**Background**

We supply machine builders with grippers that they fit to robot wrists and handling units. Several of them feed round parts into lathes and test stations, and need a small three-jaw pneumatic parallel gripper that centres each part as it grips. They buy fingers, switches and air fittings separately and want to keep those they have. We expect to sell 2,000 a year.

Our maker has a general machine shop with sheet-metal, moulding and assembly departments. Outside suppliers provide castings, profiles, heat treatment, coatings and catalogue parts.

**Goals**

- Carry a 0.5 kg part, gripped from outside or inside.
- Move each jaw 3 mm, all three together.
- At 0.5 MPa, with the finger loaded 20 mm beyond the jaw face, give each jaw at least 47 N opening and 35 N closing.
- Repeat the grip position within 0.02 mm.
- Run 100 cycles a minute.

**Constraints**

- No larger than 55 mm in diameter with the jaws open and 45 mm long, without fingers and fittings.
- No heavier than 160 g.
- Filtered air at 0.2 to 0.6 MPa from the customer's valve and throttles, through two M5 ports.
- Dry indoor work.
- Mounting: a 26 mm centring boss less than 1.5 mm high; three M4 screws on a 34 mm circle, fitted from either side; 3 mm locating pins on the same circle.
- Fingers: a seat 7 h9 wide and 14 mm long on each jaw, with a 2 H9 cross slot and two M3 threads 8 mm apart.
- Sensing: room for two round 4 mm solid-state switches, held in the housing and adjustable along it.

# The design

### What the grip asks for

Three jaws closing at 35 N, with a friction of 0.2 at the part, hold 3 × 35 × 0.2 = 21 N. A 0.5 kg part weighs 4.9 N, so a factor of 4.3 covers the weight and up to 32 m/s² of robot acceleration.

The harder case is the finger. At 0.6 MPa the 47 N needed rises to 56 N, and the 65 N that I estimate below to 78 N, acting 20 mm beyond the jaw face. The jaw has to resist tipping in a very short guide. Gripping from inside as well as outside needs force both ways, so air drives both directions.

### One piston for three jaws

Three small radial cylinders would each need 47 / 0.5 = 94 mm² of piston, an 11 mm bore before friction. Nothing would tie them together, so centring would need a linkage as well.

One axial piston with three bell cranks does synchronise the jaws. Each crank needs a pivot and two end pins, which makes nine small fits that add play and wear.

I choose one piston pushing a three-armed wedge cam. Each arm ends in a T-shaped hook in an oblique slot of its jaw. The hook's back pushes the jaw out, and its undersides pull it in. One rigid piece sets all three positions.

### Bore and wedge angle

A 25 mm bore has 491 mm², or 245 N at 0.5 MPa. The 8 mm rod leaves 441 mm² and 220 N for closing. With the wedge at 35° to the axis, each jaw gets 245 / (3 × tan 35°) = 117 N opening and 105 N closing before friction. The 47 N target needs 40% of that to survive.

- A 20 mm bore gives 75 N a jaw and would need 63%.
- A 32 mm bore has a radius of 16 mm and breaks into the M4 through holes, whose inner edges lie at 14.75 mm.
- A 45° wedge gives 82 N and would need 57%.

At 35°, 4.5 mm of piston travel moves the jaws 3.15 mm. The hooks have 0.1 mm of play square to the slope, which costs 0.12 mm, so 3.03 mm remains.

### Fitting it into 42 by 40 mm

The switch grooves set the diameter: 12.5 mm of bore radius, 1.8 mm of wall and 6.7 mm of groove make 21 mm. Lengthwise, the recess, ring, cap, piston, stroke and dividing wall take 26.2 mm. The cam, its stroke and its clearances take 9.3 mm, and the cover plate 1.5 mm. That makes a 37 mm body, and the jaws stand 3 mm proud.

### Keeping the jaws upright

Each jaw runs directly in a T-slot in the body. The 6.98 mm neck guides it sideways, and a foot 11.4 mm wide and 5.5 mm high takes the tipping moment. A toe reaches inward to radius 3.5 mm under the cover plate, which lengthens the foot without making the gripper wider.

The worst place is fully open, where about 13.5 mm of foot remains between toe and body edge. When the jaws grip from outside, the 59 N estimated below becomes 71 N at 0.6 MPa. The couple there is 71 N × 28 mm / 13.5 mm, about 147 N, and the toe carries it on 1.4 mm under each lip. I estimate 70 MPa of contact pressure there, still to be tested. The neck sees less than 15 MPa in bending, so wear decides its material and not strength.

Jaws are C45, milled, then hardened to 52 HRC on foot, wedge and neck, ground and phosphated. Grinding needs run-out reliefs beside the neck. Guide play is 0.05 mm bare and about 0.02 mm after coating, with the jaws ground in sets to suit each body.

### The cam and its stem

At 0.6 MPa closing, each hook pulls with 264 / (3 × sin 35°) = 153 N on about 6 mm² of lip, or 26 MPa. The cam is C45, turned, milled at 35°, hardened and ground. Its stem serves as the piston rod, so it is hard chromed and polished for the seal.

An M3 bolt draws the piston onto the stem. It carries 264 N on 5 mm², or 53 MPa, plus its preload.

### Body, piston and cap

The body is 6061-T6. By estimate it is more than half of the gripper's mass, and in steel it alone would pass 160 g.

The switch grooves are undercut: a 4.4 mm seat behind a 3.4 mm mouth. Milling 4,000 of them a year is slow, so the body starts as a slice of an extrusion that already has them. It is then turned from both ends, milled and hard anodised. The anodised bore is the running surface, without a liner.

Piston and cap are turned from the same alloy and anodised. The piston has a 1 mm boss on each face, so air can spread behind it at both stops. The cover plate is 1.5 mm stainless 304, laser cut, because 2,000 a year doesn't call for a press tool.

### Air paths and seals

The rear port opens the jaws and the front one closes them. Each ends in a 1.5 mm drilling. A 0.1 s stroke moves 2.2 cm³ through 1.77 mm², about 12.5 m/s, which is easy.

A seal dragged over a drilling gets cut. The front drilling therefore starts 0.35 mm beyond the seal groove's last position. The rear one opens into a 26 mm band that the piston seal passes without touching, and a 20° cone leads the seal back into the bore.

Four nitrile O-rings seal piston, rod, cap and bolt. The two hoses leave at 110° and 67.5°, clear of the mounting screws and switch grooves. The gripper itself has no cables; the switches bring their own.

### Bought parts

These are the O-rings, a 26 × 1.2 retaining ring, a split rubber magnet ring for the switches, the M3 × 8 piston bolt and three M2.5 × 6 plate screws. The bolt and screws have locking patches.

### Getting the hooks into the jaws

1. Fit the rod seal, then push the cam's stem through it from the front. Leave the cam 7.5 mm proud; the seal holds it there.
2. Slide each jaw in until its nose meets an arm, 4.2 mm short of closed. Each slot's mouth is then under a hook.
3. Push the cam straight home. It enters all three mouths and draws the jaws in.
4. Fit the piston with its seal, magnet and small gasket from the rear, then its bolt.
5. Push in the cap and spring the ring into its groove. The cap can go 0.4 mm deeper than its working place, which gives the ring room.
6. Fit the cover plate and its screws.

All sliding faces and seals are greased on the way. For service, shut off the air and take the hoses and check valves off both ports, so that none stays trapped, then take out the ring and pull the cap with an M3 screw. The cap has a thread for this, 2.5 mm deep. Without it people would blow the cap out, and even a little air could shoot it at someone. The hole is blind and leaves 0.7 mm of metal beyond the drill's point, so no air leaks through.

### Check against the brief

- **Size:** met, about 49 mm in diameter over the open jaws against 55, 42 mm over the body, and 40 mm long against 45.
- **Mass:** met, 140 g against 160.
- **Jaw travel:** to be tested. It is 3.03 mm at nominal sizes after hook play, and a piston stroke 0.05 mm short would use up the margin. Before release, the tolerances of cap, piston and bore depth must be summed and the stroke lengthened to suit.
- **Jaw force:** to be tested. I estimate 65 N opening and 59 N closing with greased friction of 0.1. At 0.17 and with stiff seals, opening falls to about 46 N, just short of 47, so the force depends on the grease. We therefore prescribe a lithium grease with PTFE, of a kind sold for pneumatic cylinders with nitrile seals, for assembly and service. Before release, measuring the jaw force with the stiffest seals must show that it stays safely below 0.17; otherwise we choose another.
- **Payload:** 0.5 kg follows from the jaw force, so it is to be tested with it. The machine builders must tell us whether their robots stay below 32 m/s².
- **Repeatability of 0.02 mm:** to be tested. Air pressure takes up the play to the same side each time.
- **100 cycles a minute:** to be tested. Two 0.1 s strokes fit in the 0.6 s cycle.
- **0.2 to 0.6 MPa:** the low end is to be tested; 88 N of closing force there must overcome up to about 36 N of seal drag.
- **Mounting, finger, port and switch interfaces:** met as drawn, with a 26 mm recess 1.5 mm deep; M4 threads, 4.5 mm through holes and 3 mm pin seats on the 34 mm circle; jaw seats 6.98 by 14 mm with a 2 mm slot and M3 threads 8 mm apart; two M5 ports; and two switch grooves along the whole body. Switching through the wall is to be tested.
- **Dry indoor work:** met as to rust; the jaws are phosphated and greased, the body anodised.

I see four weak spots and accept only the last. The jaw slots have no wipers, which suits only dry, fairly clean work; we have yet to ask customers whether lathe chips reach them, and if so they need wipers. The grip lasts only while there is pressure, and a moving robot could then throw the part. Our instructions therefore call for a pilot-operated check valve in each of the customer's air lines, close to the gripper, to trap the air when the supply fails; it adds cost for the customer, and how long the seals then hold the grip has to be tested. The stem's guide is two lands of 1.2 and 0.8 mm, which relies on the three jaws' side forces balancing. The load when one finger meets an off-centre part first must be worked out, and the lands lengthened if they can't bear it. The wall between switch groove and ring groove is 0.7 mm, though it lies outside the cap's seal and sees no air pressure.

design.py (build123d, millimetres) builds the pieces and their assembly, and ends with product, the parts list, where each made piece names the folder of its shop programs. Its other words: bodies: what moves as one, the first standing still; joins: how the copies of a body hold; joints: a tree, each at 0 in the pose drawn; flexible: thin and springy; stops: copies that meet at the end of a range; loops: pins that close a linkage; order: each copy with the way it comes from, and how far; show: about six seconds of the product at work; stands: false if it is held, hung or bolted down; mounted: what a wall, door or bench holds; along: threaded on before the wire is fixed; part_of: the larger machine; yearly: how many are made in a year; spec: the ratings, loads, sizes and flows of such a product; aside: pushed off its place meanwhile; drives: what moves each axis; tools: tool points with their payload.

FILE: design.py
"""Three-jaw pneumatic parallel gripper, 25 mm bore, double acting.

Every piece of the gripper's own is drawn about the gripper's axis, Z, and all but the centre plate with the rear face at Z = 0 and the jaws closed.
Angles count anticlockwise from +X, seen from the jaws.
"""
from math import cos, radians, sin, tan

from build123d import *


# Body
body_d, body_l = 42, 37
front_chamfer, edge_break = 2.2, 0.3
jaw_count, first_jaw = 3, 30
jaw_angles = [first_jaw + 360 / jaw_count * k for k in range(jaw_count)]
first_recess = first_jaw + 180 / jaw_count
recess_angles = [first_recess + 360 / jaw_count * k for k in range(jaw_count)]
play = 0.05  # of the guides before anodising and phosphating, which leave 0.02
lead_angle = 20  # of the lead-ins for seals and hooks

# Mounting face: ISO 4762 M4 screws from either side (ISO 273 through holes), ISO 2338 3 mm pins
mount_pcd = 34
mount_hole_d, recess_w, recess_depth = 4.5, 7.5, 10
mount_thread, mount_thread_depth, mount_drill_depth = 4, 6, 8
pin_d, pin_depth, pin_angle, pin_slot_l = 3, 3, 240, 5
spigot_d, spigot_depth = 26, 1.5  # H9 centring recess

# Grooves for round 4 mm solid-state switches (D-M9 pattern), with room for the extrusion's tolerance
groove_d, groove_depth, groove_mouth, groove_seat_blend, groove_blend = 4.4, 6.7, 3.4, 2, 0.45
groove_relief_w, groove_relief_depth, groove_spread = 5.8, 1.3, 54
groove_angles = [recess_angles[-1] + side * groove_spread / 2 for side in (-1, 1)]

# Air ports, M5 x 0.8: (angle, Z)
open_port, close_port = (110, 8), (67.5, 21)
port_thread, spot_d, spot_depth = 5, 11, 0.8
port_thread_depth, port_drill_depth, passage_d = 4.5, 5.8, 1.5

# Cylinder
bore_d, rod_d = 25, 8
ring_t, ring_groove_d, ring_groove_w = 1.2, 27.2, 1.3  # DIN 472, 26 x 1.2
ring_top = spigot_depth + ring_groove_w
cap_z, cap_t = spigot_depth + ring_t, 4.5
cap_front = cap_z + cap_t
cap_float = 0.4  # the cap goes this much further in than the ring holds it
cap_thread, cap_thread_depth, cap_drill_depth = 3, 2.5, 3.3  # blind, for the screw that pulls the cap
# Cap gasket and piston seal are smaller than the recess, so they pass it and the ring groove untouched; a cone leads them into the bore
lead_l = (spigot_d - bore_d) / 2 / tan(radians(lead_angle))
# The opening port comes out in a band as wide as the recess, clear of the passing piston seal; a second cone leads that back in
band_w, band_ramp_l = passage_d + 0.2, 0.9
band_z = open_port[1] - band_w / 2
stroke = 4.5
piston_boss_d, piston_boss_h, piston_t, piston_play = 12, 1, 8.2, 0.1
piston_rear = cap_front + piston_boss_h
piston_front = piston_rear + piston_t
piston_end = piston_front + piston_boss_h
wall_z = piston_end + stroke
land = 1

# Nitrile O-rings (bore, cord) and their grooves (root diameter, width)
piston_ring, piston_groove = (21.5, 2), (21.6, 2.65)
rod_ring, rod_groove = (8, 1.5), (10.4, 2)
cap_ring, cap_groove = (22.5, 1.5), (22.7, 2)
bolt_ring, bolt_groove = (3.5, 1), (5.6, 0.8)
magnet_d, magnet_bore, magnet_t, magnet_slit, magnet_groove_w = 24.5, 19.5, 2.3, 0.5, 2.5
magnet_groove_z = piston_rear + land
piston_groove_z = piston_front - land - piston_groove[1]
rod_groove_z = wall_z + 1.2
cap_groove_z = cap_front - land - cap_groove[1]

# Piston bolt, ISO 4762 M3 x 8
bolt_d, bolt_l, bolt_hole_d, bolt_bore_d, bolt_bore_depth = 3, 8, 3.4, 6, 3.5
socket_depth, stem_thread_depth, stem_drill_depth = 3, 5.2, 6.7
stem_z = piston_end - socket_depth

# Jaws. The finger seat is 7 h9 wide, with a 2 H9 cross slot for an ISO 2338 2 mm pin, and two M3 threads
jaw_inner, jaw_l, jaw_w, jaw_z, jaw_top = 7, 14, 7, 28, 40
jaw_outer, jaw_mid = jaw_inner + jaw_l, jaw_inner + jaw_l / 2
neck_w = jaw_w - 0.02  # the middle of h9
guide_w = neck_w + play
foot_w, foot_h, foot_gap, heel_corner = 11.4, 5.5, 0.25, 1.8
foot_top = jaw_z + foot_h
key_w, key_depth, pad_chamfer, pad_corner = 2, 2, 0.5, 0.8
finger_thread, finger_pitch = 3, 8
finger_thread_depth, finger_drill_depth = 6, 7
nose_r, nose_w, nose_top = 5.3, 5.6, 35.3
relief_z, relief_h, relief_depth = foot_top + 0.1, 0.8, 0.45  # run-out for the wheel that grinds the neck
toe_r, toe_w, flare_r = 3.5, 10.4, 10  # the toe holds the finger's moment, 1.4 wide under each lip
throat_r, throat_w = 5, 11  # the T-slots narrow where they pass the plate's screws

# Centre plate, with ISO 7046 M2.5 x 6 screws
plate_d, plate_t, plate_recess_d, notch_w, notch_r, notch_corner = 24.1, 1.5, 24.6, jaw_w + 0.5, 5.4, 0.3
plate_z = body_l - plate_t
screw_pcd, screw_d, screw_l, screw_head_d, screw_hole_d, screw_sink_d = 17.5, 2.5, 6, 4.7, 2.9, 5
screw_thread_depth, screw_drill_depth = 5.3, 6.2
screw_turns = [-8, 12, 18]

# Wedge
wedge_angle, wedge_r = 35, 9.8  # the slope, from the axis, and its radius at the jaw's underside
jaw_stroke = stroke * tan(radians(wedge_angle))  # the hooks' play takes 0.12 of it, which leaves the rated 3
hook_w, hook_t, web_w, lip_t = 5.6, 1.5, 3, 1.5
wedge_play, wedge_gap = 0.05, 0.3  # on each working face, and between faces that don't bear
hook_slot_w, web_slot_w = 6.2, 3.4
mouth_from = 6.3  # from this far up the slope both slots flare, by 0.55 a side at the toe's top
arm_l, cam_h, cam_fillet = 9.5, 4.2, 8  # the arm's square end tapers its hook to a tip of 0.5, which enters a mouth of 1.9
chrome = 0.01  # the stem is ground this much a side under its plated size
stem_d, stem_lead = rod_d - play - 2 * chrome, (0.4, 1)
undercut_r, undercut_depth = 0.5, 0.2  # run-out for the wheel that grinds the stem
cam_top = plate_z - 0.3 - stroke
cam_z = cam_top - cam_h
pocket_d, pocket_z, pocket_end_r = 10.5, cam_z - 0.3, 8.5
# For assembly the cam stands this much proud, and each jaw this far out, its nose against the end of an arm
entry_lift, entry_out = foot_top + 0.5 - cam_z, arm_l - nose_r

# Threads: pitch, countersink, and the drill for the tap
pitch = {2.5: 0.45, 3: 0.5, 4: 0.7, 5: 0.8}
sink = {2.5: 2.8, 3: 3.5, 4: 4.5, 5: 6}
tap_drill = {d: round(d - p, 2) for d, p in pitch.items()}
drill_point = 140

BASE = (Align.CENTER, Align.CENTER, Align.MIN)
FROM_LEFT = (Align.MIN, Align.CENTER)


def polar(r, angle):
    return r * cos(radians(angle)), r * sin(radians(angle))


def point_l(d):
    """Length of a drill's point."""
    return d / 2 / tan(radians(drill_point / 2))


def slope_plane():
    """The wedge's working face for the jaw on +X: its x runs down the slope, its z into the jaw."""
    c, s = polar(1, wedge_angle)
    return Plane(origin=(wedge_r, 0, jaw_z), x_dir=(s, 0, -c), z_dir=(c, 0, s))


def port_plane(port):
    """The floor of a port's spot face, with z outward."""
    angle, z = port
    return Plane(origin=(*polar(body_d / 2 - spot_depth, angle), z), x_dir=(0, 0, 1), z_dir=(*polar(1, angle), 0))


def turned(*outline):
    """The half section of a round piece, from (radius, Z) corners."""
    with BuildSketch(Plane.XZ) as section:
        Polygon(*outline, align=None)
    return section.sketch


def tapped_hole(d, thread_depth, drill_depth):
    """What a blind tapped hole takes away, from Z = 0 downward."""
    core = tap_drill[d] / 2
    with BuildPart() as hole:
        revolve(turned((0, 0), (sink[d] / 2, 0), (d / 2, (d - sink[d]) / 2), (d / 2, -thread_depth), (core, -thread_depth),
                       (core, -drill_depth), (0, -drill_depth - point_l(2 * core))), Axis.Z)
    return hole.part


def switch_groove():
    """Section of the switch groove on +X: a round seat, a narrow mouth and a wider relief."""
    centre, relief = body_d / 2 - groove_depth + groove_d / 2, body_d / 2 - groove_relief_depth
    with BuildSketch() as groove:
        with Locations((centre, 0)):
            Circle(groove_d / 2)
            Rectangle(groove_depth, groove_mouth, align=FROM_LEFT)
        with Locations((relief, 0)):
            Rectangle(groove_depth, groove_relief_w, align=FROM_LEFT)
        fillet(groove.vertices().filter_by_position(Axis.X, centre, centre + groove_d / 2), groove_seat_blend)
        fillet(groove.vertices().filter_by_position(Axis.X, relief, relief), groove_blend)
    return groove.sketch


def both_sides(half):
    return [(x, -y) for x, y in half] + half[::-1]


def t_slot_outline(end):
    """Corners of the body's T-slot on its +Y side, from the axis out to the radius end."""
    return [(0, throat_w / 2), (throat_r, throat_w / 2), (flare_r, foot_w / 2 + foot_gap), (end, foot_w / 2 + foot_gap)]


def bore_outline():
    """Corners (radius, Z) of the cylinder from the ring groove inward: lead-in, seat of the cap, port band, lead-in."""
    wide, bore = spigot_d / 2, bore_d / 2
    return [(wide, ring_top), (bore, ring_top + lead_l), (bore, band_z - band_ramp_l), (wide, band_z), (wide, band_z + band_w), (bore, band_z + band_w + lead_l)]


def make_body():
    r, groove = body_d / 2, switch_groove()
    rod_groove_top = rod_groove_z + rod_groove[1]
    plate_hole = tapped_hole(screw_d, screw_thread_depth, screw_drill_depth)
    mount_hole = tapped_hole(mount_thread, mount_thread_depth, mount_drill_depth)
    port_hole = tapped_hole(port_thread, port_thread_depth, port_drill_depth)
    with BuildPart() as body:
        # Barrel with centring recess, ring groove, cap seat, port band, bore, rod guide, cam pocket and plate recess
        revolve(turned(
            (spigot_d / 2 + edge_break, 0), (r - edge_break, 0), (r, edge_break), (r, body_l - front_chamfer), (r - front_chamfer, body_l),
            (plate_recess_d / 2, body_l), (plate_recess_d / 2, plate_z),
            (pocket_d / 2 + edge_break, plate_z), (pocket_d / 2, plate_z - edge_break), (pocket_d / 2, pocket_z),
            (rod_d / 2 + edge_break, pocket_z), (rod_d / 2, pocket_z - edge_break),
            (rod_d / 2, rod_groove_top), (rod_groove[0] / 2, rod_groove_top), (rod_groove[0] / 2, rod_groove_z), (rod_d / 2, rod_groove_z),
            (rod_d / 2, wall_z), (bore_d / 2, wall_z), *bore_outline()[::-1],
            (ring_groove_d / 2, ring_top), (ring_groove_d / 2, spigot_depth), (spigot_d / 2, spigot_depth),
            (spigot_d / 2, edge_break)), Axis.Z)
        # Switch grooves
        with BuildSketch():
            with Locations(*[Rot(0, 0, a) for a in groove_angles]):
                add(groove)
        extrude(amount=body_l, mode=Mode.SUBTRACT)
        # T-slots: the neck guides the jaw sideways, floor and lips hold its foot
        with BuildSketch(Plane.XY.offset(jaw_z - play / 2)):
            with PolarLocations(0, jaw_count, first_jaw):
                Rectangle(body_d, guide_w, align=FROM_LEFT)
        extrude(amount=body_l, mode=Mode.SUBTRACT)
        with BuildSketch(Plane.XY.offset(jaw_z - play / 2)):
            with PolarLocations(0, jaw_count, first_jaw):
                Polygon(*both_sides(t_slot_outline(body_d)), align=None)
        extrude(amount=foot_h + play, mode=Mode.SUBTRACT)
        # The lips' lower edges clear the corner that the grinding wheel leaves on the jaws
        with BuildSketch(*[Plane.YZ.rotated((0, 0, a)) for a in jaw_angles]):
            with Locations((0, foot_top + play / 2)):
                Trapezoid(guide_w + 2 * edge_break, edge_break, 45, align=(Align.CENTER, Align.MIN))
        extrude(amount=r, mode=Mode.SUBTRACT)
        # Room for the cam's arms under the jaws
        with BuildSketch(Plane.XY.offset(pocket_z)):
            with PolarLocations(pocket_end_r / 2, jaw_count, first_jaw):
                SlotCenterToCenter(pocket_end_r, guide_w)
        extrude(amount=jaw_z - pocket_z, mode=Mode.SUBTRACT)
        # Recesses for the heads of the mounting screws, open to the outside, and their through holes
        with BuildSketch(Plane.XY.offset(body_l - recess_depth)):
            with PolarLocations(mount_pcd / 2 + recess_w / 2, jaw_count, first_recess):
                SlotCenterToCenter(recess_w, recess_w)
        extrude(amount=recess_depth, mode=Mode.SUBTRACT)
        with Locations(Plane.XY.rotated((180, 0, 0))):
            with PolarLocations(mount_pcd / 2, jaw_count, -first_recess):
                CounterSinkHole(mount_hole_d / 2, mount_hole_d / 2 + edge_break, body_l, 90)
        rims = [e for e in body.edges().filter_by_position(Axis.Z, body_l, body_l)
                if min((e.center() - Vector(*polar(mount_pcd / 2, a), body_l)).length for a in recess_angles) < recess_w / 2 + 0.3]
        chamfer(rims, edge_break)
        # Threads for the centre plate
        with Locations(Plane.XY.offset(plate_z)):
            with PolarLocations(screw_pcd / 2, jaw_count, first_recess):
                add(plate_hole, mode=Mode.SUBTRACT)
        # Rear face: mounting threads, pin hole and locating slot
        with PolarLocations(mount_pcd / 2, jaw_count, first_jaw):
            add(mount_hole, rotation=(180, 0, 0), mode=Mode.SUBTRACT)
        with BuildSketch():
            with PolarLocations(mount_pcd / 2, 1, pin_angle):
                Circle(pin_d / 2)
            with PolarLocations(mount_pcd / 2, 1, pin_angle + 180):
                SlotOverall(pin_slot_l, pin_d)
        extrude(amount=pin_depth, mode=Mode.SUBTRACT)
        chamfer(body.edges(Select.LAST).group_by(Axis.Z)[0], edge_break)
        # Ports: spot face, thread and the drilling into the bore
        with Locations(port_plane(open_port), port_plane(close_port)):
            Cylinder(spot_d / 2, 2 * spot_depth, align=BASE, mode=Mode.SUBTRACT)
            add(port_hole, mode=Mode.SUBTRACT)
            Hole(passage_d / 2, r - bore_d / 2, mode=Mode.SUBTRACT)
    return body.part


def foot_outline():
    """Corners of the jaw's foot on its +Y side, from the toe outward."""
    return [(toe_r, toe_w / 2), (flare_r, foot_w / 2), (jaw_outer, foot_w / 2)]


def flared_slot(width, reach):
    """Corners of a slot along the slope on its +Y side, from reach above the jaw's underside, where it flares, to reach below."""
    return [(-reach, width / 2 + (reach - mouth_from) * tan(radians(lead_angle))), (-mouth_from, width / 2), (reach, width / 2)]


def make_jaw():
    finger_hole = tapped_hole(finger_thread, finger_thread_depth, finger_drill_depth)
    slot_h = hook_t + 2 * wedge_play
    with BuildPart() as jaw:
        # Foot with a rounded heel; the edges that run on the slot's floor and under its lips are broken
        with BuildSketch(Plane.XY.offset(jaw_z)) as foot:
            Polygon(*both_sides(foot_outline()), align=None)
            fillet(foot.vertices().group_by(Axis.X)[-1], heel_corner)
        extrude(amount=foot_h)
        chamfer(jaw.edges().group_by(Axis.Z)[0] + jaw.edges().group_by(Axis.Z)[-1].group_by(Axis.X)[0], edge_break)
        # Neck and finger seat, and the nose that passes under the centre plate
        with BuildSketch(Plane.XY.offset(foot_top)):
            with Locations((jaw_mid, 0)):
                RectangleRounded(jaw_l, neck_w, pad_corner)
        extrude(amount=jaw_top - foot_top)
        with BuildSketch(Plane.XY.offset(foot_top)):
            Polygon(*both_sides([(nose_r, nose_w / 2), (jaw_inner, neck_w / 2), (jaw_mid, neck_w / 2)]), align=None)
        extrude(amount=nose_top - foot_top)
        # Grinding reliefs
        with BuildSketch(Plane.XY.offset(relief_z)):
            with Locations((jaw_mid, 0)):
                Rectangle(2 * jaw_l, foot_w)
                Rectangle(2 * jaw_l, jaw_w - 2 * relief_depth, mode=Mode.SUBTRACT)
        extrude(amount=relief_h, mode=Mode.SUBTRACT)
        # Cross slot that locates the finger
        with BuildSketch(Plane.XY.offset(jaw_top)):
            with Locations((jaw_mid, 0)):
                Rectangle(key_w, foot_w)
        extrude(amount=-key_depth, mode=Mode.SUBTRACT)
        chamfer(jaw.edges().group_by(Axis.Z)[-1], pad_chamfer)
        with Locations((jaw_mid, 0, jaw_top)):
            with GridLocations(finger_pitch, 0, 2, 1):
                add(finger_hole, mode=Mode.SUBTRACT)
        # Oblique T-slot with a flared mouth for the cam's hook, and the sloping face of its lips
        with BuildSketch(slope_plane()):
            Polygon(*both_sides(flared_slot(hook_slot_w, jaw_l)), align=None)
        extrude(amount=-slot_h, mode=Mode.SUBTRACT)
        with BuildSketch(slope_plane().offset(-slot_h)):
            Polygon(*both_sides(flared_slot(web_slot_w, jaw_l)), align=None)
        extrude(amount=-lip_t, mode=Mode.SUBTRACT)
        split(bisect_by=slope_plane().offset(-slot_h - lip_t), keep=Keep.TOP)
    return jaw.part


def make_cam():
    """Three hooked arms on a stem."""
    stem = stem_d / 2
    bolt_hole = tapped_hole(bolt_d, stem_thread_depth, stem_drill_depth)
    slopes = [Plane(Rot(0, 0, 360 / jaw_count * k) * slope_plane().offset(-wedge_play).location) for k in range(jaw_count)]
    with BuildPart() as cam:
        # Three arms with chamfered ends
        with BuildSketch(Plane.XY.offset(cam_z)) as star:
            with PolarLocations(0, jaw_count):
                Rectangle(arm_l, hook_w, align=FROM_LEFT)
            fillet(star.vertices().sort_by_distance((0, 0, 0))[:jaw_count], cam_fillet)
            chamfer(star.vertices().sort_by_distance((0, 0, 0))[-2 * jaw_count:], edge_break)
        extrude(amount=cam_h)
        # Each arm's back pushes its jaw open; the undersides of its hook draw it shut
        for slope in slopes:
            split(bisect_by=slope, keep=Keep.BOTTOM)
            with BuildSketch(slope.offset(-hook_t)):
                Rectangle(2 * arm_l, 2 * arm_l)
                Rectangle(2 * arm_l, web_w, mode=Mode.SUBTRACT)
            extrude(amount=-(lip_t + wedge_gap), mode=Mode.SUBTRACT)
        # Stem, with a lead-in for the rod seal and an undercut at the head
        revolve(turned((0, stem_z), (stem - stem_lead[0], stem_z), (stem, stem_z + stem_lead[1]), (stem, cam_z), (0, cam_z)), Axis.Z)
        with Locations((0, 0, cam_z - undercut_r)):
            Torus(stem - undercut_depth + undercut_r, undercut_r, mode=Mode.SUBTRACT)
        with Locations((0, 0, stem_z)):
            add(bolt_hole, rotation=(180, 0, 0), mode=Mode.SUBTRACT)
    return cam.part


def make_piston():
    """With a stop boss on each face, which leaves the air a way behind it."""
    r, boss, c = (bore_d - piston_play) / 2, piston_boss_d / 2, edge_break
    bolt_z, gasket_z = cap_front + bolt_bore_depth, stem_z - bolt_groove[1]
    with BuildPart() as piston:
        revolve(turned(
            (bolt_bore_d / 2 + c, cap_front), (boss - c, cap_front), (boss, cap_front + c), (boss, piston_rear),
            (r - c, piston_rear), (r, piston_rear + c), (r, piston_front - c), (r - c, piston_front),
            (boss, piston_front), (boss, piston_end - c), (boss - c, piston_end),
            (rod_d / 2 + c, piston_end), (rod_d / 2, piston_end - c), (rod_d / 2, stem_z),
            (bolt_groove[0] / 2, stem_z), (bolt_groove[0] / 2, gasket_z), (bolt_hole_d / 2, gasket_z),
            (bolt_hole_d / 2, bolt_z), (bolt_bore_d / 2, bolt_z), (bolt_bore_d / 2, cap_front + c)), Axis.Z)
        # Grooves for seal and magnet
        with BuildSketch(Plane.XZ):
            for z, (root, width) in ((piston_groove_z, piston_groove), (magnet_groove_z, (magnet_bore, magnet_groove_w))):
                with Locations((root / 2, z)):
                    Rectangle(r, width, align=(Align.MIN, Align.MIN))
        revolve(axis=Axis.Z, mode=Mode.SUBTRACT)
    return piston.part


def cap_outline():
    """Corners (radius, Z) of the cap's rim, from its inner face to its outer."""
    r, c = (bore_d - piston_play) / 2, edge_break
    taper = tan(radians(lead_angle))
    cone_z = ring_top + (spigot_d / 2 - r) / taper - cap_float
    rim = r + (cone_z - cap_z - c) * taper
    return [(r - c, cap_front), (r, cap_front - c), (r, cone_z), (rim, cap_z + c), (rim - c, cap_z)]


def make_cap():
    """Plugs the bore. Air or piston presses it on the retaining ring; its cone stops it further in, clear of the ring's groove, so that the ring always snaps in."""
    r = bore_d / 2
    pull_hole = tapped_hole(cap_thread, cap_thread_depth, cap_drill_depth)
    with BuildPart() as cap:
        revolve(turned((0, cap_z), *cap_outline()[::-1], (0, cap_front)), Axis.Z)
        with BuildSketch(Plane.XZ):
            with Locations((cap_groove[0] / 2, cap_groove_z)):
                Rectangle(r, cap_groove[1], align=(Align.MIN, Align.MIN))
        revolve(axis=Axis.Z, mode=Mode.SUBTRACT)
        # Thread in the outer face, to pull the cap for service
        with Locations((0, 0, cap_z)):
            add(pull_hole, rotation=(180, 0, 0), mode=Mode.SUBTRACT)
    return cap.part


def make_centre_plate():
    with BuildPart() as plate:
        with BuildSketch() as blank:
            Circle(plate_d / 2)
            with PolarLocations(notch_r, jaw_count, first_jaw):
                Rectangle(plate_d, notch_w, align=FROM_LEFT, mode=Mode.SUBTRACT)
            fillet([v for v in blank.vertices() if abs(v.Y) > 0.1], notch_corner)
        extrude(amount=plate_t)
        with Locations(Plane.XY.offset(plate_t)):
            with PolarLocations(screw_pcd / 2, jaw_count, first_recess):
                CounterSinkHole(screw_hole_d / 2, screw_sink_d / 2, plate_t, 90)
    return plate.part


def make_plate_screw():
    """ISO 7046 M2.5 x 6, cross recess H1."""
    r, head, rim = screw_d / 2, screw_head_d / 2, (screw_sink_d - screw_head_d) / 2
    cross_d, cross_w, cross_depth = 2.9, 0.7, 1.6
    with BuildPart() as cross:
        with BuildSketch():
            Rectangle(cross_d, cross_w)
            Rectangle(cross_w, cross_d)
            Rectangle(2 * cross_w, 2 * cross_w, rotation=45)
        extrude(amount=-cross_depth)
        revolve(turned((0, 0), (0, -cross_depth), (cross_w / 2 + 0.2, -cross_depth + 0.2), (cross_d / 2, 0)), Axis.Z, mode=Mode.INTERSECT)
    with BuildPart() as screw:
        revolve(turned((0, 0), (0, -screw_l), (r - 0.25, -screw_l), (r, 0.25 - screw_l), (r, r - head - rim), (head, -rim), (head, 0)), Axis.Z)
        add(cross.part, mode=Mode.SUBTRACT)
    return screw.part


def make_piston_bolt():
    """ISO 4762 M3 x 8."""
    head_d, key = 5.5, 2.5
    with BuildPart() as bolt:
        revolve(turned((0, -bolt_l), (bolt_d / 2 - 0.35, -bolt_l), (bolt_d / 2, 0.35 - bolt_l), (bolt_d / 2, 0), (head_d / 2, 0),
                       (head_d / 2, bolt_d - edge_break), (head_d / 2 - edge_break, bolt_d), (0, bolt_d)), Axis.Z)
        with BuildSketch(Plane.XY.offset(bolt_d)):
            RegularPolygon(key / 2, 6, major_radius=False)
        extrude(amount=-1.6, mode=Mode.SUBTRACT)
    return bolt.part


def make_retaining_ring():
    """DIN 472, 26 x 1.2, as it sits in its groove."""
    back_w, tip_w, lug_d, eye_d, gap_angle = 2.8, 1.6, 4, 2, 20
    lug_r = (ring_groove_d - lug_d) / 2 - 0.4
    with BuildPart() as ring:
        with BuildSketch():
            Circle(ring_groove_d / 2)
            with Locations(((back_w - tip_w) / 2, 0)):
                Circle((ring_groove_d - back_w - tip_w) / 2, mode=Mode.SUBTRACT)
            Polygon((0, 0), polar(spigot_d, -gap_angle), polar(spigot_d, gap_angle), align=None, mode=Mode.SUBTRACT)
            with Locations(polar(lug_r, gap_angle), polar(lug_r, -gap_angle)):
                Circle(lug_d / 2)
                Circle(eye_d / 2, mode=Mode.SUBTRACT)
        extrude(amount=ring_t)
    return ring.part


def make_magnet():
    """Split ring of magnetic rubber, sprung into its groove and kept there by the bore."""
    with BuildPart() as magnet:
        with BuildSketch():
            Circle(magnet_d / 2)
            Circle(magnet_bore / 2, mode=Mode.SUBTRACT)
            Rectangle(magnet_d, magnet_slit, align=FROM_LEFT, mode=Mode.SUBTRACT)
        extrude(amount=magnet_t)
    return magnet.part


def make_o_ring(bore, cord):
    with BuildPart() as ring:
        Torus((bore + cord) / 2, cord / 2)
    return ring.part


pose = Location((0, 0, body_d / 2), (90, 0, 0))


def at(r, angle, z):
    """A point of the gripper, in the product's frame."""
    return [round(v, 4) for v in (pose * Pos(*polar(r, angle), z)).position]


def way(r, angle, z):
    """A direction of the gripper, in the product's frame."""
    return [round(a - b, 4) for a, b in zip(at(r, angle, z), at(0, 0, 0))]


if __name__ == "__main__":
    jaw, screw = make_jaw(), make_plate_screw()
    assembly = Compound(children=[
        pose * make_body(),  # Body-1
        *[pose * Rot(0, 0, a) * jaw for a in jaw_angles],  # Jaw
        pose * Rot(0, 0, first_jaw) * make_cam(),  # Wedge cam-1
        pose * make_piston(),  # Piston-1
        pose * make_cap(),  # Cap-1
        pose * Pos(0, 0, plate_z) * make_centre_plate(),  # Centre plate-1
        *[pose * Pos(*polar(screw_pcd / 2, a), body_l) * Rot(0, 0, turn) * screw for a, turn in zip(recess_angles, screw_turns)],  # Plate screw
        pose * Pos(0, 0, cap_front + bolt_bore_depth) * Rot(180, 0, 0) * make_piston_bolt(),  # Piston bolt-1
        pose * Pos(0, 0, spigot_depth) * Rot(0, 0, first_recess) * make_retaining_ring(),  # Retaining ring-1
        pose * Pos(0, 0, magnet_groove_z + (magnet_groove_w - magnet_t) / 2) * make_magnet(),  # Magnet-1
        pose * Pos(0, 0, piston_groove_z + piston_groove[1] / 2) * make_o_ring(*piston_ring),  # Piston seal-1
        pose * Pos(0, 0, rod_groove_z + rod_groove[1] / 2) * make_o_ring(*rod_ring),  # Rod seal-1
        pose * Pos(0, 0, cap_groove_z + cap_groove[1] / 2) * make_o_ring(*cap_ring),  # Cap gasket-1
        pose * Pos(0, 0, stem_z - bolt_groove[1] / 2) * make_o_ring(*bolt_ring),  # Bolt gasket-1
    ])

front, rear = way(0, 0, 1), way(0, 0, -1)
jaws = list(enumerate(jaw_angles, 1))
hook_z = (jaw_z + cam_top) / 2
hook_r = wedge_r - (hook_z - jaw_z) * tan(radians(wedge_angle))


def o_ring(size):
    return {"bought": f"ORING {size[0]}x{size[1]}", "material": "rubber NBR", "finish": "black rubber"}


product = {
    "name": "Three-jaw pneumatic parallel gripper, 25 mm bore",
    "yearly": 2000,
    "pieces": {
        "Body": {"folder": "body", "material": "aluminium 6061-T6", "finish": "anodised aluminium"},
        "Jaw": {"folder": "jaw", "material": "steel C45", "finish": "#7d7266 phosphated steel"},
        "Wedge cam": {"folder": "wedge_cam", "material": "steel C45", "finish": "chrome"},
        "Piston": {"folder": "piston", "material": "aluminium 6061-T6", "finish": "anodised aluminium"},
        "Cap": {"folder": "cap", "material": "aluminium 6061-T6", "finish": "anodised aluminium"},
        "Centre plate": {"folder": "centre_plate", "material": "stainless steel 304", "finish": "stainless steel"},
        "Plate screw": {"bought": f"ISO 7046 M{screw_d}x{screw_l} countersunk screw, cross recess H1, A2, with DIN 267-28 locking patch", "material": "stainless steel 304", "finish": "stainless steel",
                        "threads": [{"male": True, "d": screw_d, "pitch": pitch[screw_d], "from": [0, 0, -plate_t], "to": [0, 0, -screw_l]}]},
        "Piston bolt": {"bought": f"ISO 4762 M{bolt_d}x{bolt_l} socket cap screw, A2-70, with DIN 267-28 locking patch", "material": "stainless steel 304", "finish": "stainless steel",
                        "threads": [{"male": True, "d": bolt_d, "pitch": pitch[bolt_d], "from": [0, 0, 0], "to": [0, 0, -bolt_l]}]},
        "Retaining ring": {"bought": f"DIN 472 {spigot_d}x{ring_t} internal circlip, nickel plated", "material": "spring steel", "finish": "nickel", "flexible": True},
        # The magnet's nitrile is filled with ferrite
        "Magnet": {"bought": f"split rubber magnet ring {magnet_d} x {magnet_bore} x {magnet_t}", "material": "rubber NBR", "finish": "dark brown rubber", "grams": 1.5},
        "Piston seal": o_ring(piston_ring),
        "Rod seal": o_ring(rod_ring),
        "Cap gasket": o_ring(cap_ring),
        "Bolt gasket": o_ring(bolt_ring),
    },
    "bodies": {
        "body": ["Body-1"],
        "piston": ["Piston-1", "Wedge cam-1", "Piston bolt-1", "Magnet-1", "Piston seal-1", "Bolt gasket-1"],
        **{f"jaw {n}": [f"Jaw-{n}"] for n, _ in jaws},
    },
    "joins": [["Retaining ring-1", "Body-1", "snap"]],
    "joints": [
        {"name": "piston", "type": "slide", "on": "body", "moves": "piston", "at": at(0, 0, piston_rear), "axis": front, "range": [0, stroke]},
        *[{"name": f"jaw {n}", "type": "slide", "on": "body", "moves": f"jaw {n}", "at": at(jaw_mid, a, jaw_z + foot_h / 2), "axis": way(1, a, 0),
           "range": [0, jaw_stroke]} for n, a in jaws],
    ],
    "stops": [
        {"joint": "piston", "at": 0, "between": ["Piston-1", "Cap-1"]},
        {"joint": "piston", "at": stroke, "between": ["Piston-1", "Body-1"]},
    ],
    "loops": [{"type": "slot", "between": [f"jaw {n}", "piston"], "at": at(hook_r, a, hook_z), "axis": way(1, a + 90, 0),
               "along": way(-sin(radians(wedge_angle)), a, cos(radians(wedge_angle)))} for n, a in jaws],
    # No electrics: air at 0.2 to 0.6 MPa comes from an outside 5/2 valve. Rated at 0.5 MPa on the rod side, peak at 0.6 MPa on the full bore.
    "drives": [{"joint": "piston", "by": ["Body-1", "Piston-1"], "rated": 220, "peak": 294, "speed": 45}],
    "tools": [{"on": "Jaw-1", "at": at(0, 0, jaw_top + 20), "payload_kg": 0.5}],
    # Slots, slopes, bore and seals are greased as they go in
    "order": [
        {"put": ["Body-1"]},
        {"put": ["Rod seal-1"], "from": front, "travel": 20},
        {"put": ["Wedge cam-1"], "from": front, "travel": 30},
        # The cam stands proud, held by the rod seal. Each jaw slides in until its nose stops on an arm, which sets its mouth under the hook.
        # One straight push on the cam then hooks all three and draws them home.
        *[{"put": [f"Jaw-{n}"], "from": way(1, a, 0), "travel": 22,
           "aside": {"Wedge cam-1": way(0, 0, entry_lift), **{f"Jaw-{m}": way(entry_out, b, 0) for m, b in jaws[:n - 1]}}} for n, a in jaws],
        {"group": "piston", "steps": [
            {"put": ["Piston-1"]},
            {"put": ["Piston seal-1"], "from": front, "travel": 8},
            {"put": ["Magnet-1"], "from": rear, "travel": 8},
            {"put": ["Bolt gasket-1"], "from": front, "travel": 8}]},
        {"put": ["@piston"], "from": rear, "travel": 25},
        {"put": ["Piston bolt-1"], "from": rear, "travel": 25},
        {"group": "cap", "steps": [{"put": ["Cap-1"]}, {"put": ["Cap gasket-1"], "from": front, "travel": 8}]},
        {"put": ["@cap"], "from": rear, "travel": 12},
        {"put": ["Retaining ring-1"], "from": rear, "travel": 8},
        {"put": ["Centre plate-1"], "from": front, "travel": 10},
        {"put": [f"Plate screw-{n}" for n, _ in jaws], "from": front, "travel": 12},
    ],
    "show": [{"move": {"piston": to}, "seconds": seconds} for to, seconds in
             ((stroke, 1), (stroke, 0.5), (stroke / 3, 0.8), (stroke / 3, 0.8), (stroke, 0.8), (0, 0.8), (stroke, 0.6), (0, 0.6))],
    "stands": False,
    "mounted": ["Body-1"],
    "part_of": "robot arm",
    "spec": {
        "size": [body_d, jaw_top, body_d],
        "grams": 140,
        "mates": [["Body-1", f"PCD {mount_pcd}"], ["Body-1", f"M{mount_thread}"], ["Body-1", f"M{port_thread}"], ["Jaw-1", f"M{finger_thread}"], ["Cap-1", f"M{cap_thread}"]],
        "work": [{"drive": "piston", "by": "fluid", "out": "jaw 1", "travel": 3, "newtons": 3 * 47, "rated": 245}],
        # At 0.6 MPa each finger bears 56 N, 20 mm out.
        "loads": [{"in": "Body-1", "bar": 6}, *[{"on": f"Jaw-{n}", "newtons": 56, "way": way(-1, a, 0), "at": at(jaw_mid, a, jaw_top + 20)} for n, a in jaws]],
        # Each port fills and vents one side of the piston: the rear one opens the jaws, the front one closes them.
        "flows": [{"of": "air", "bar": 6, "in": at(body_d / 2 - 4, a, z), "out": at(bore_d / 2 - 2, a, z), "bore": passage_d} for a, z in (open_port, close_port)],
    },
}
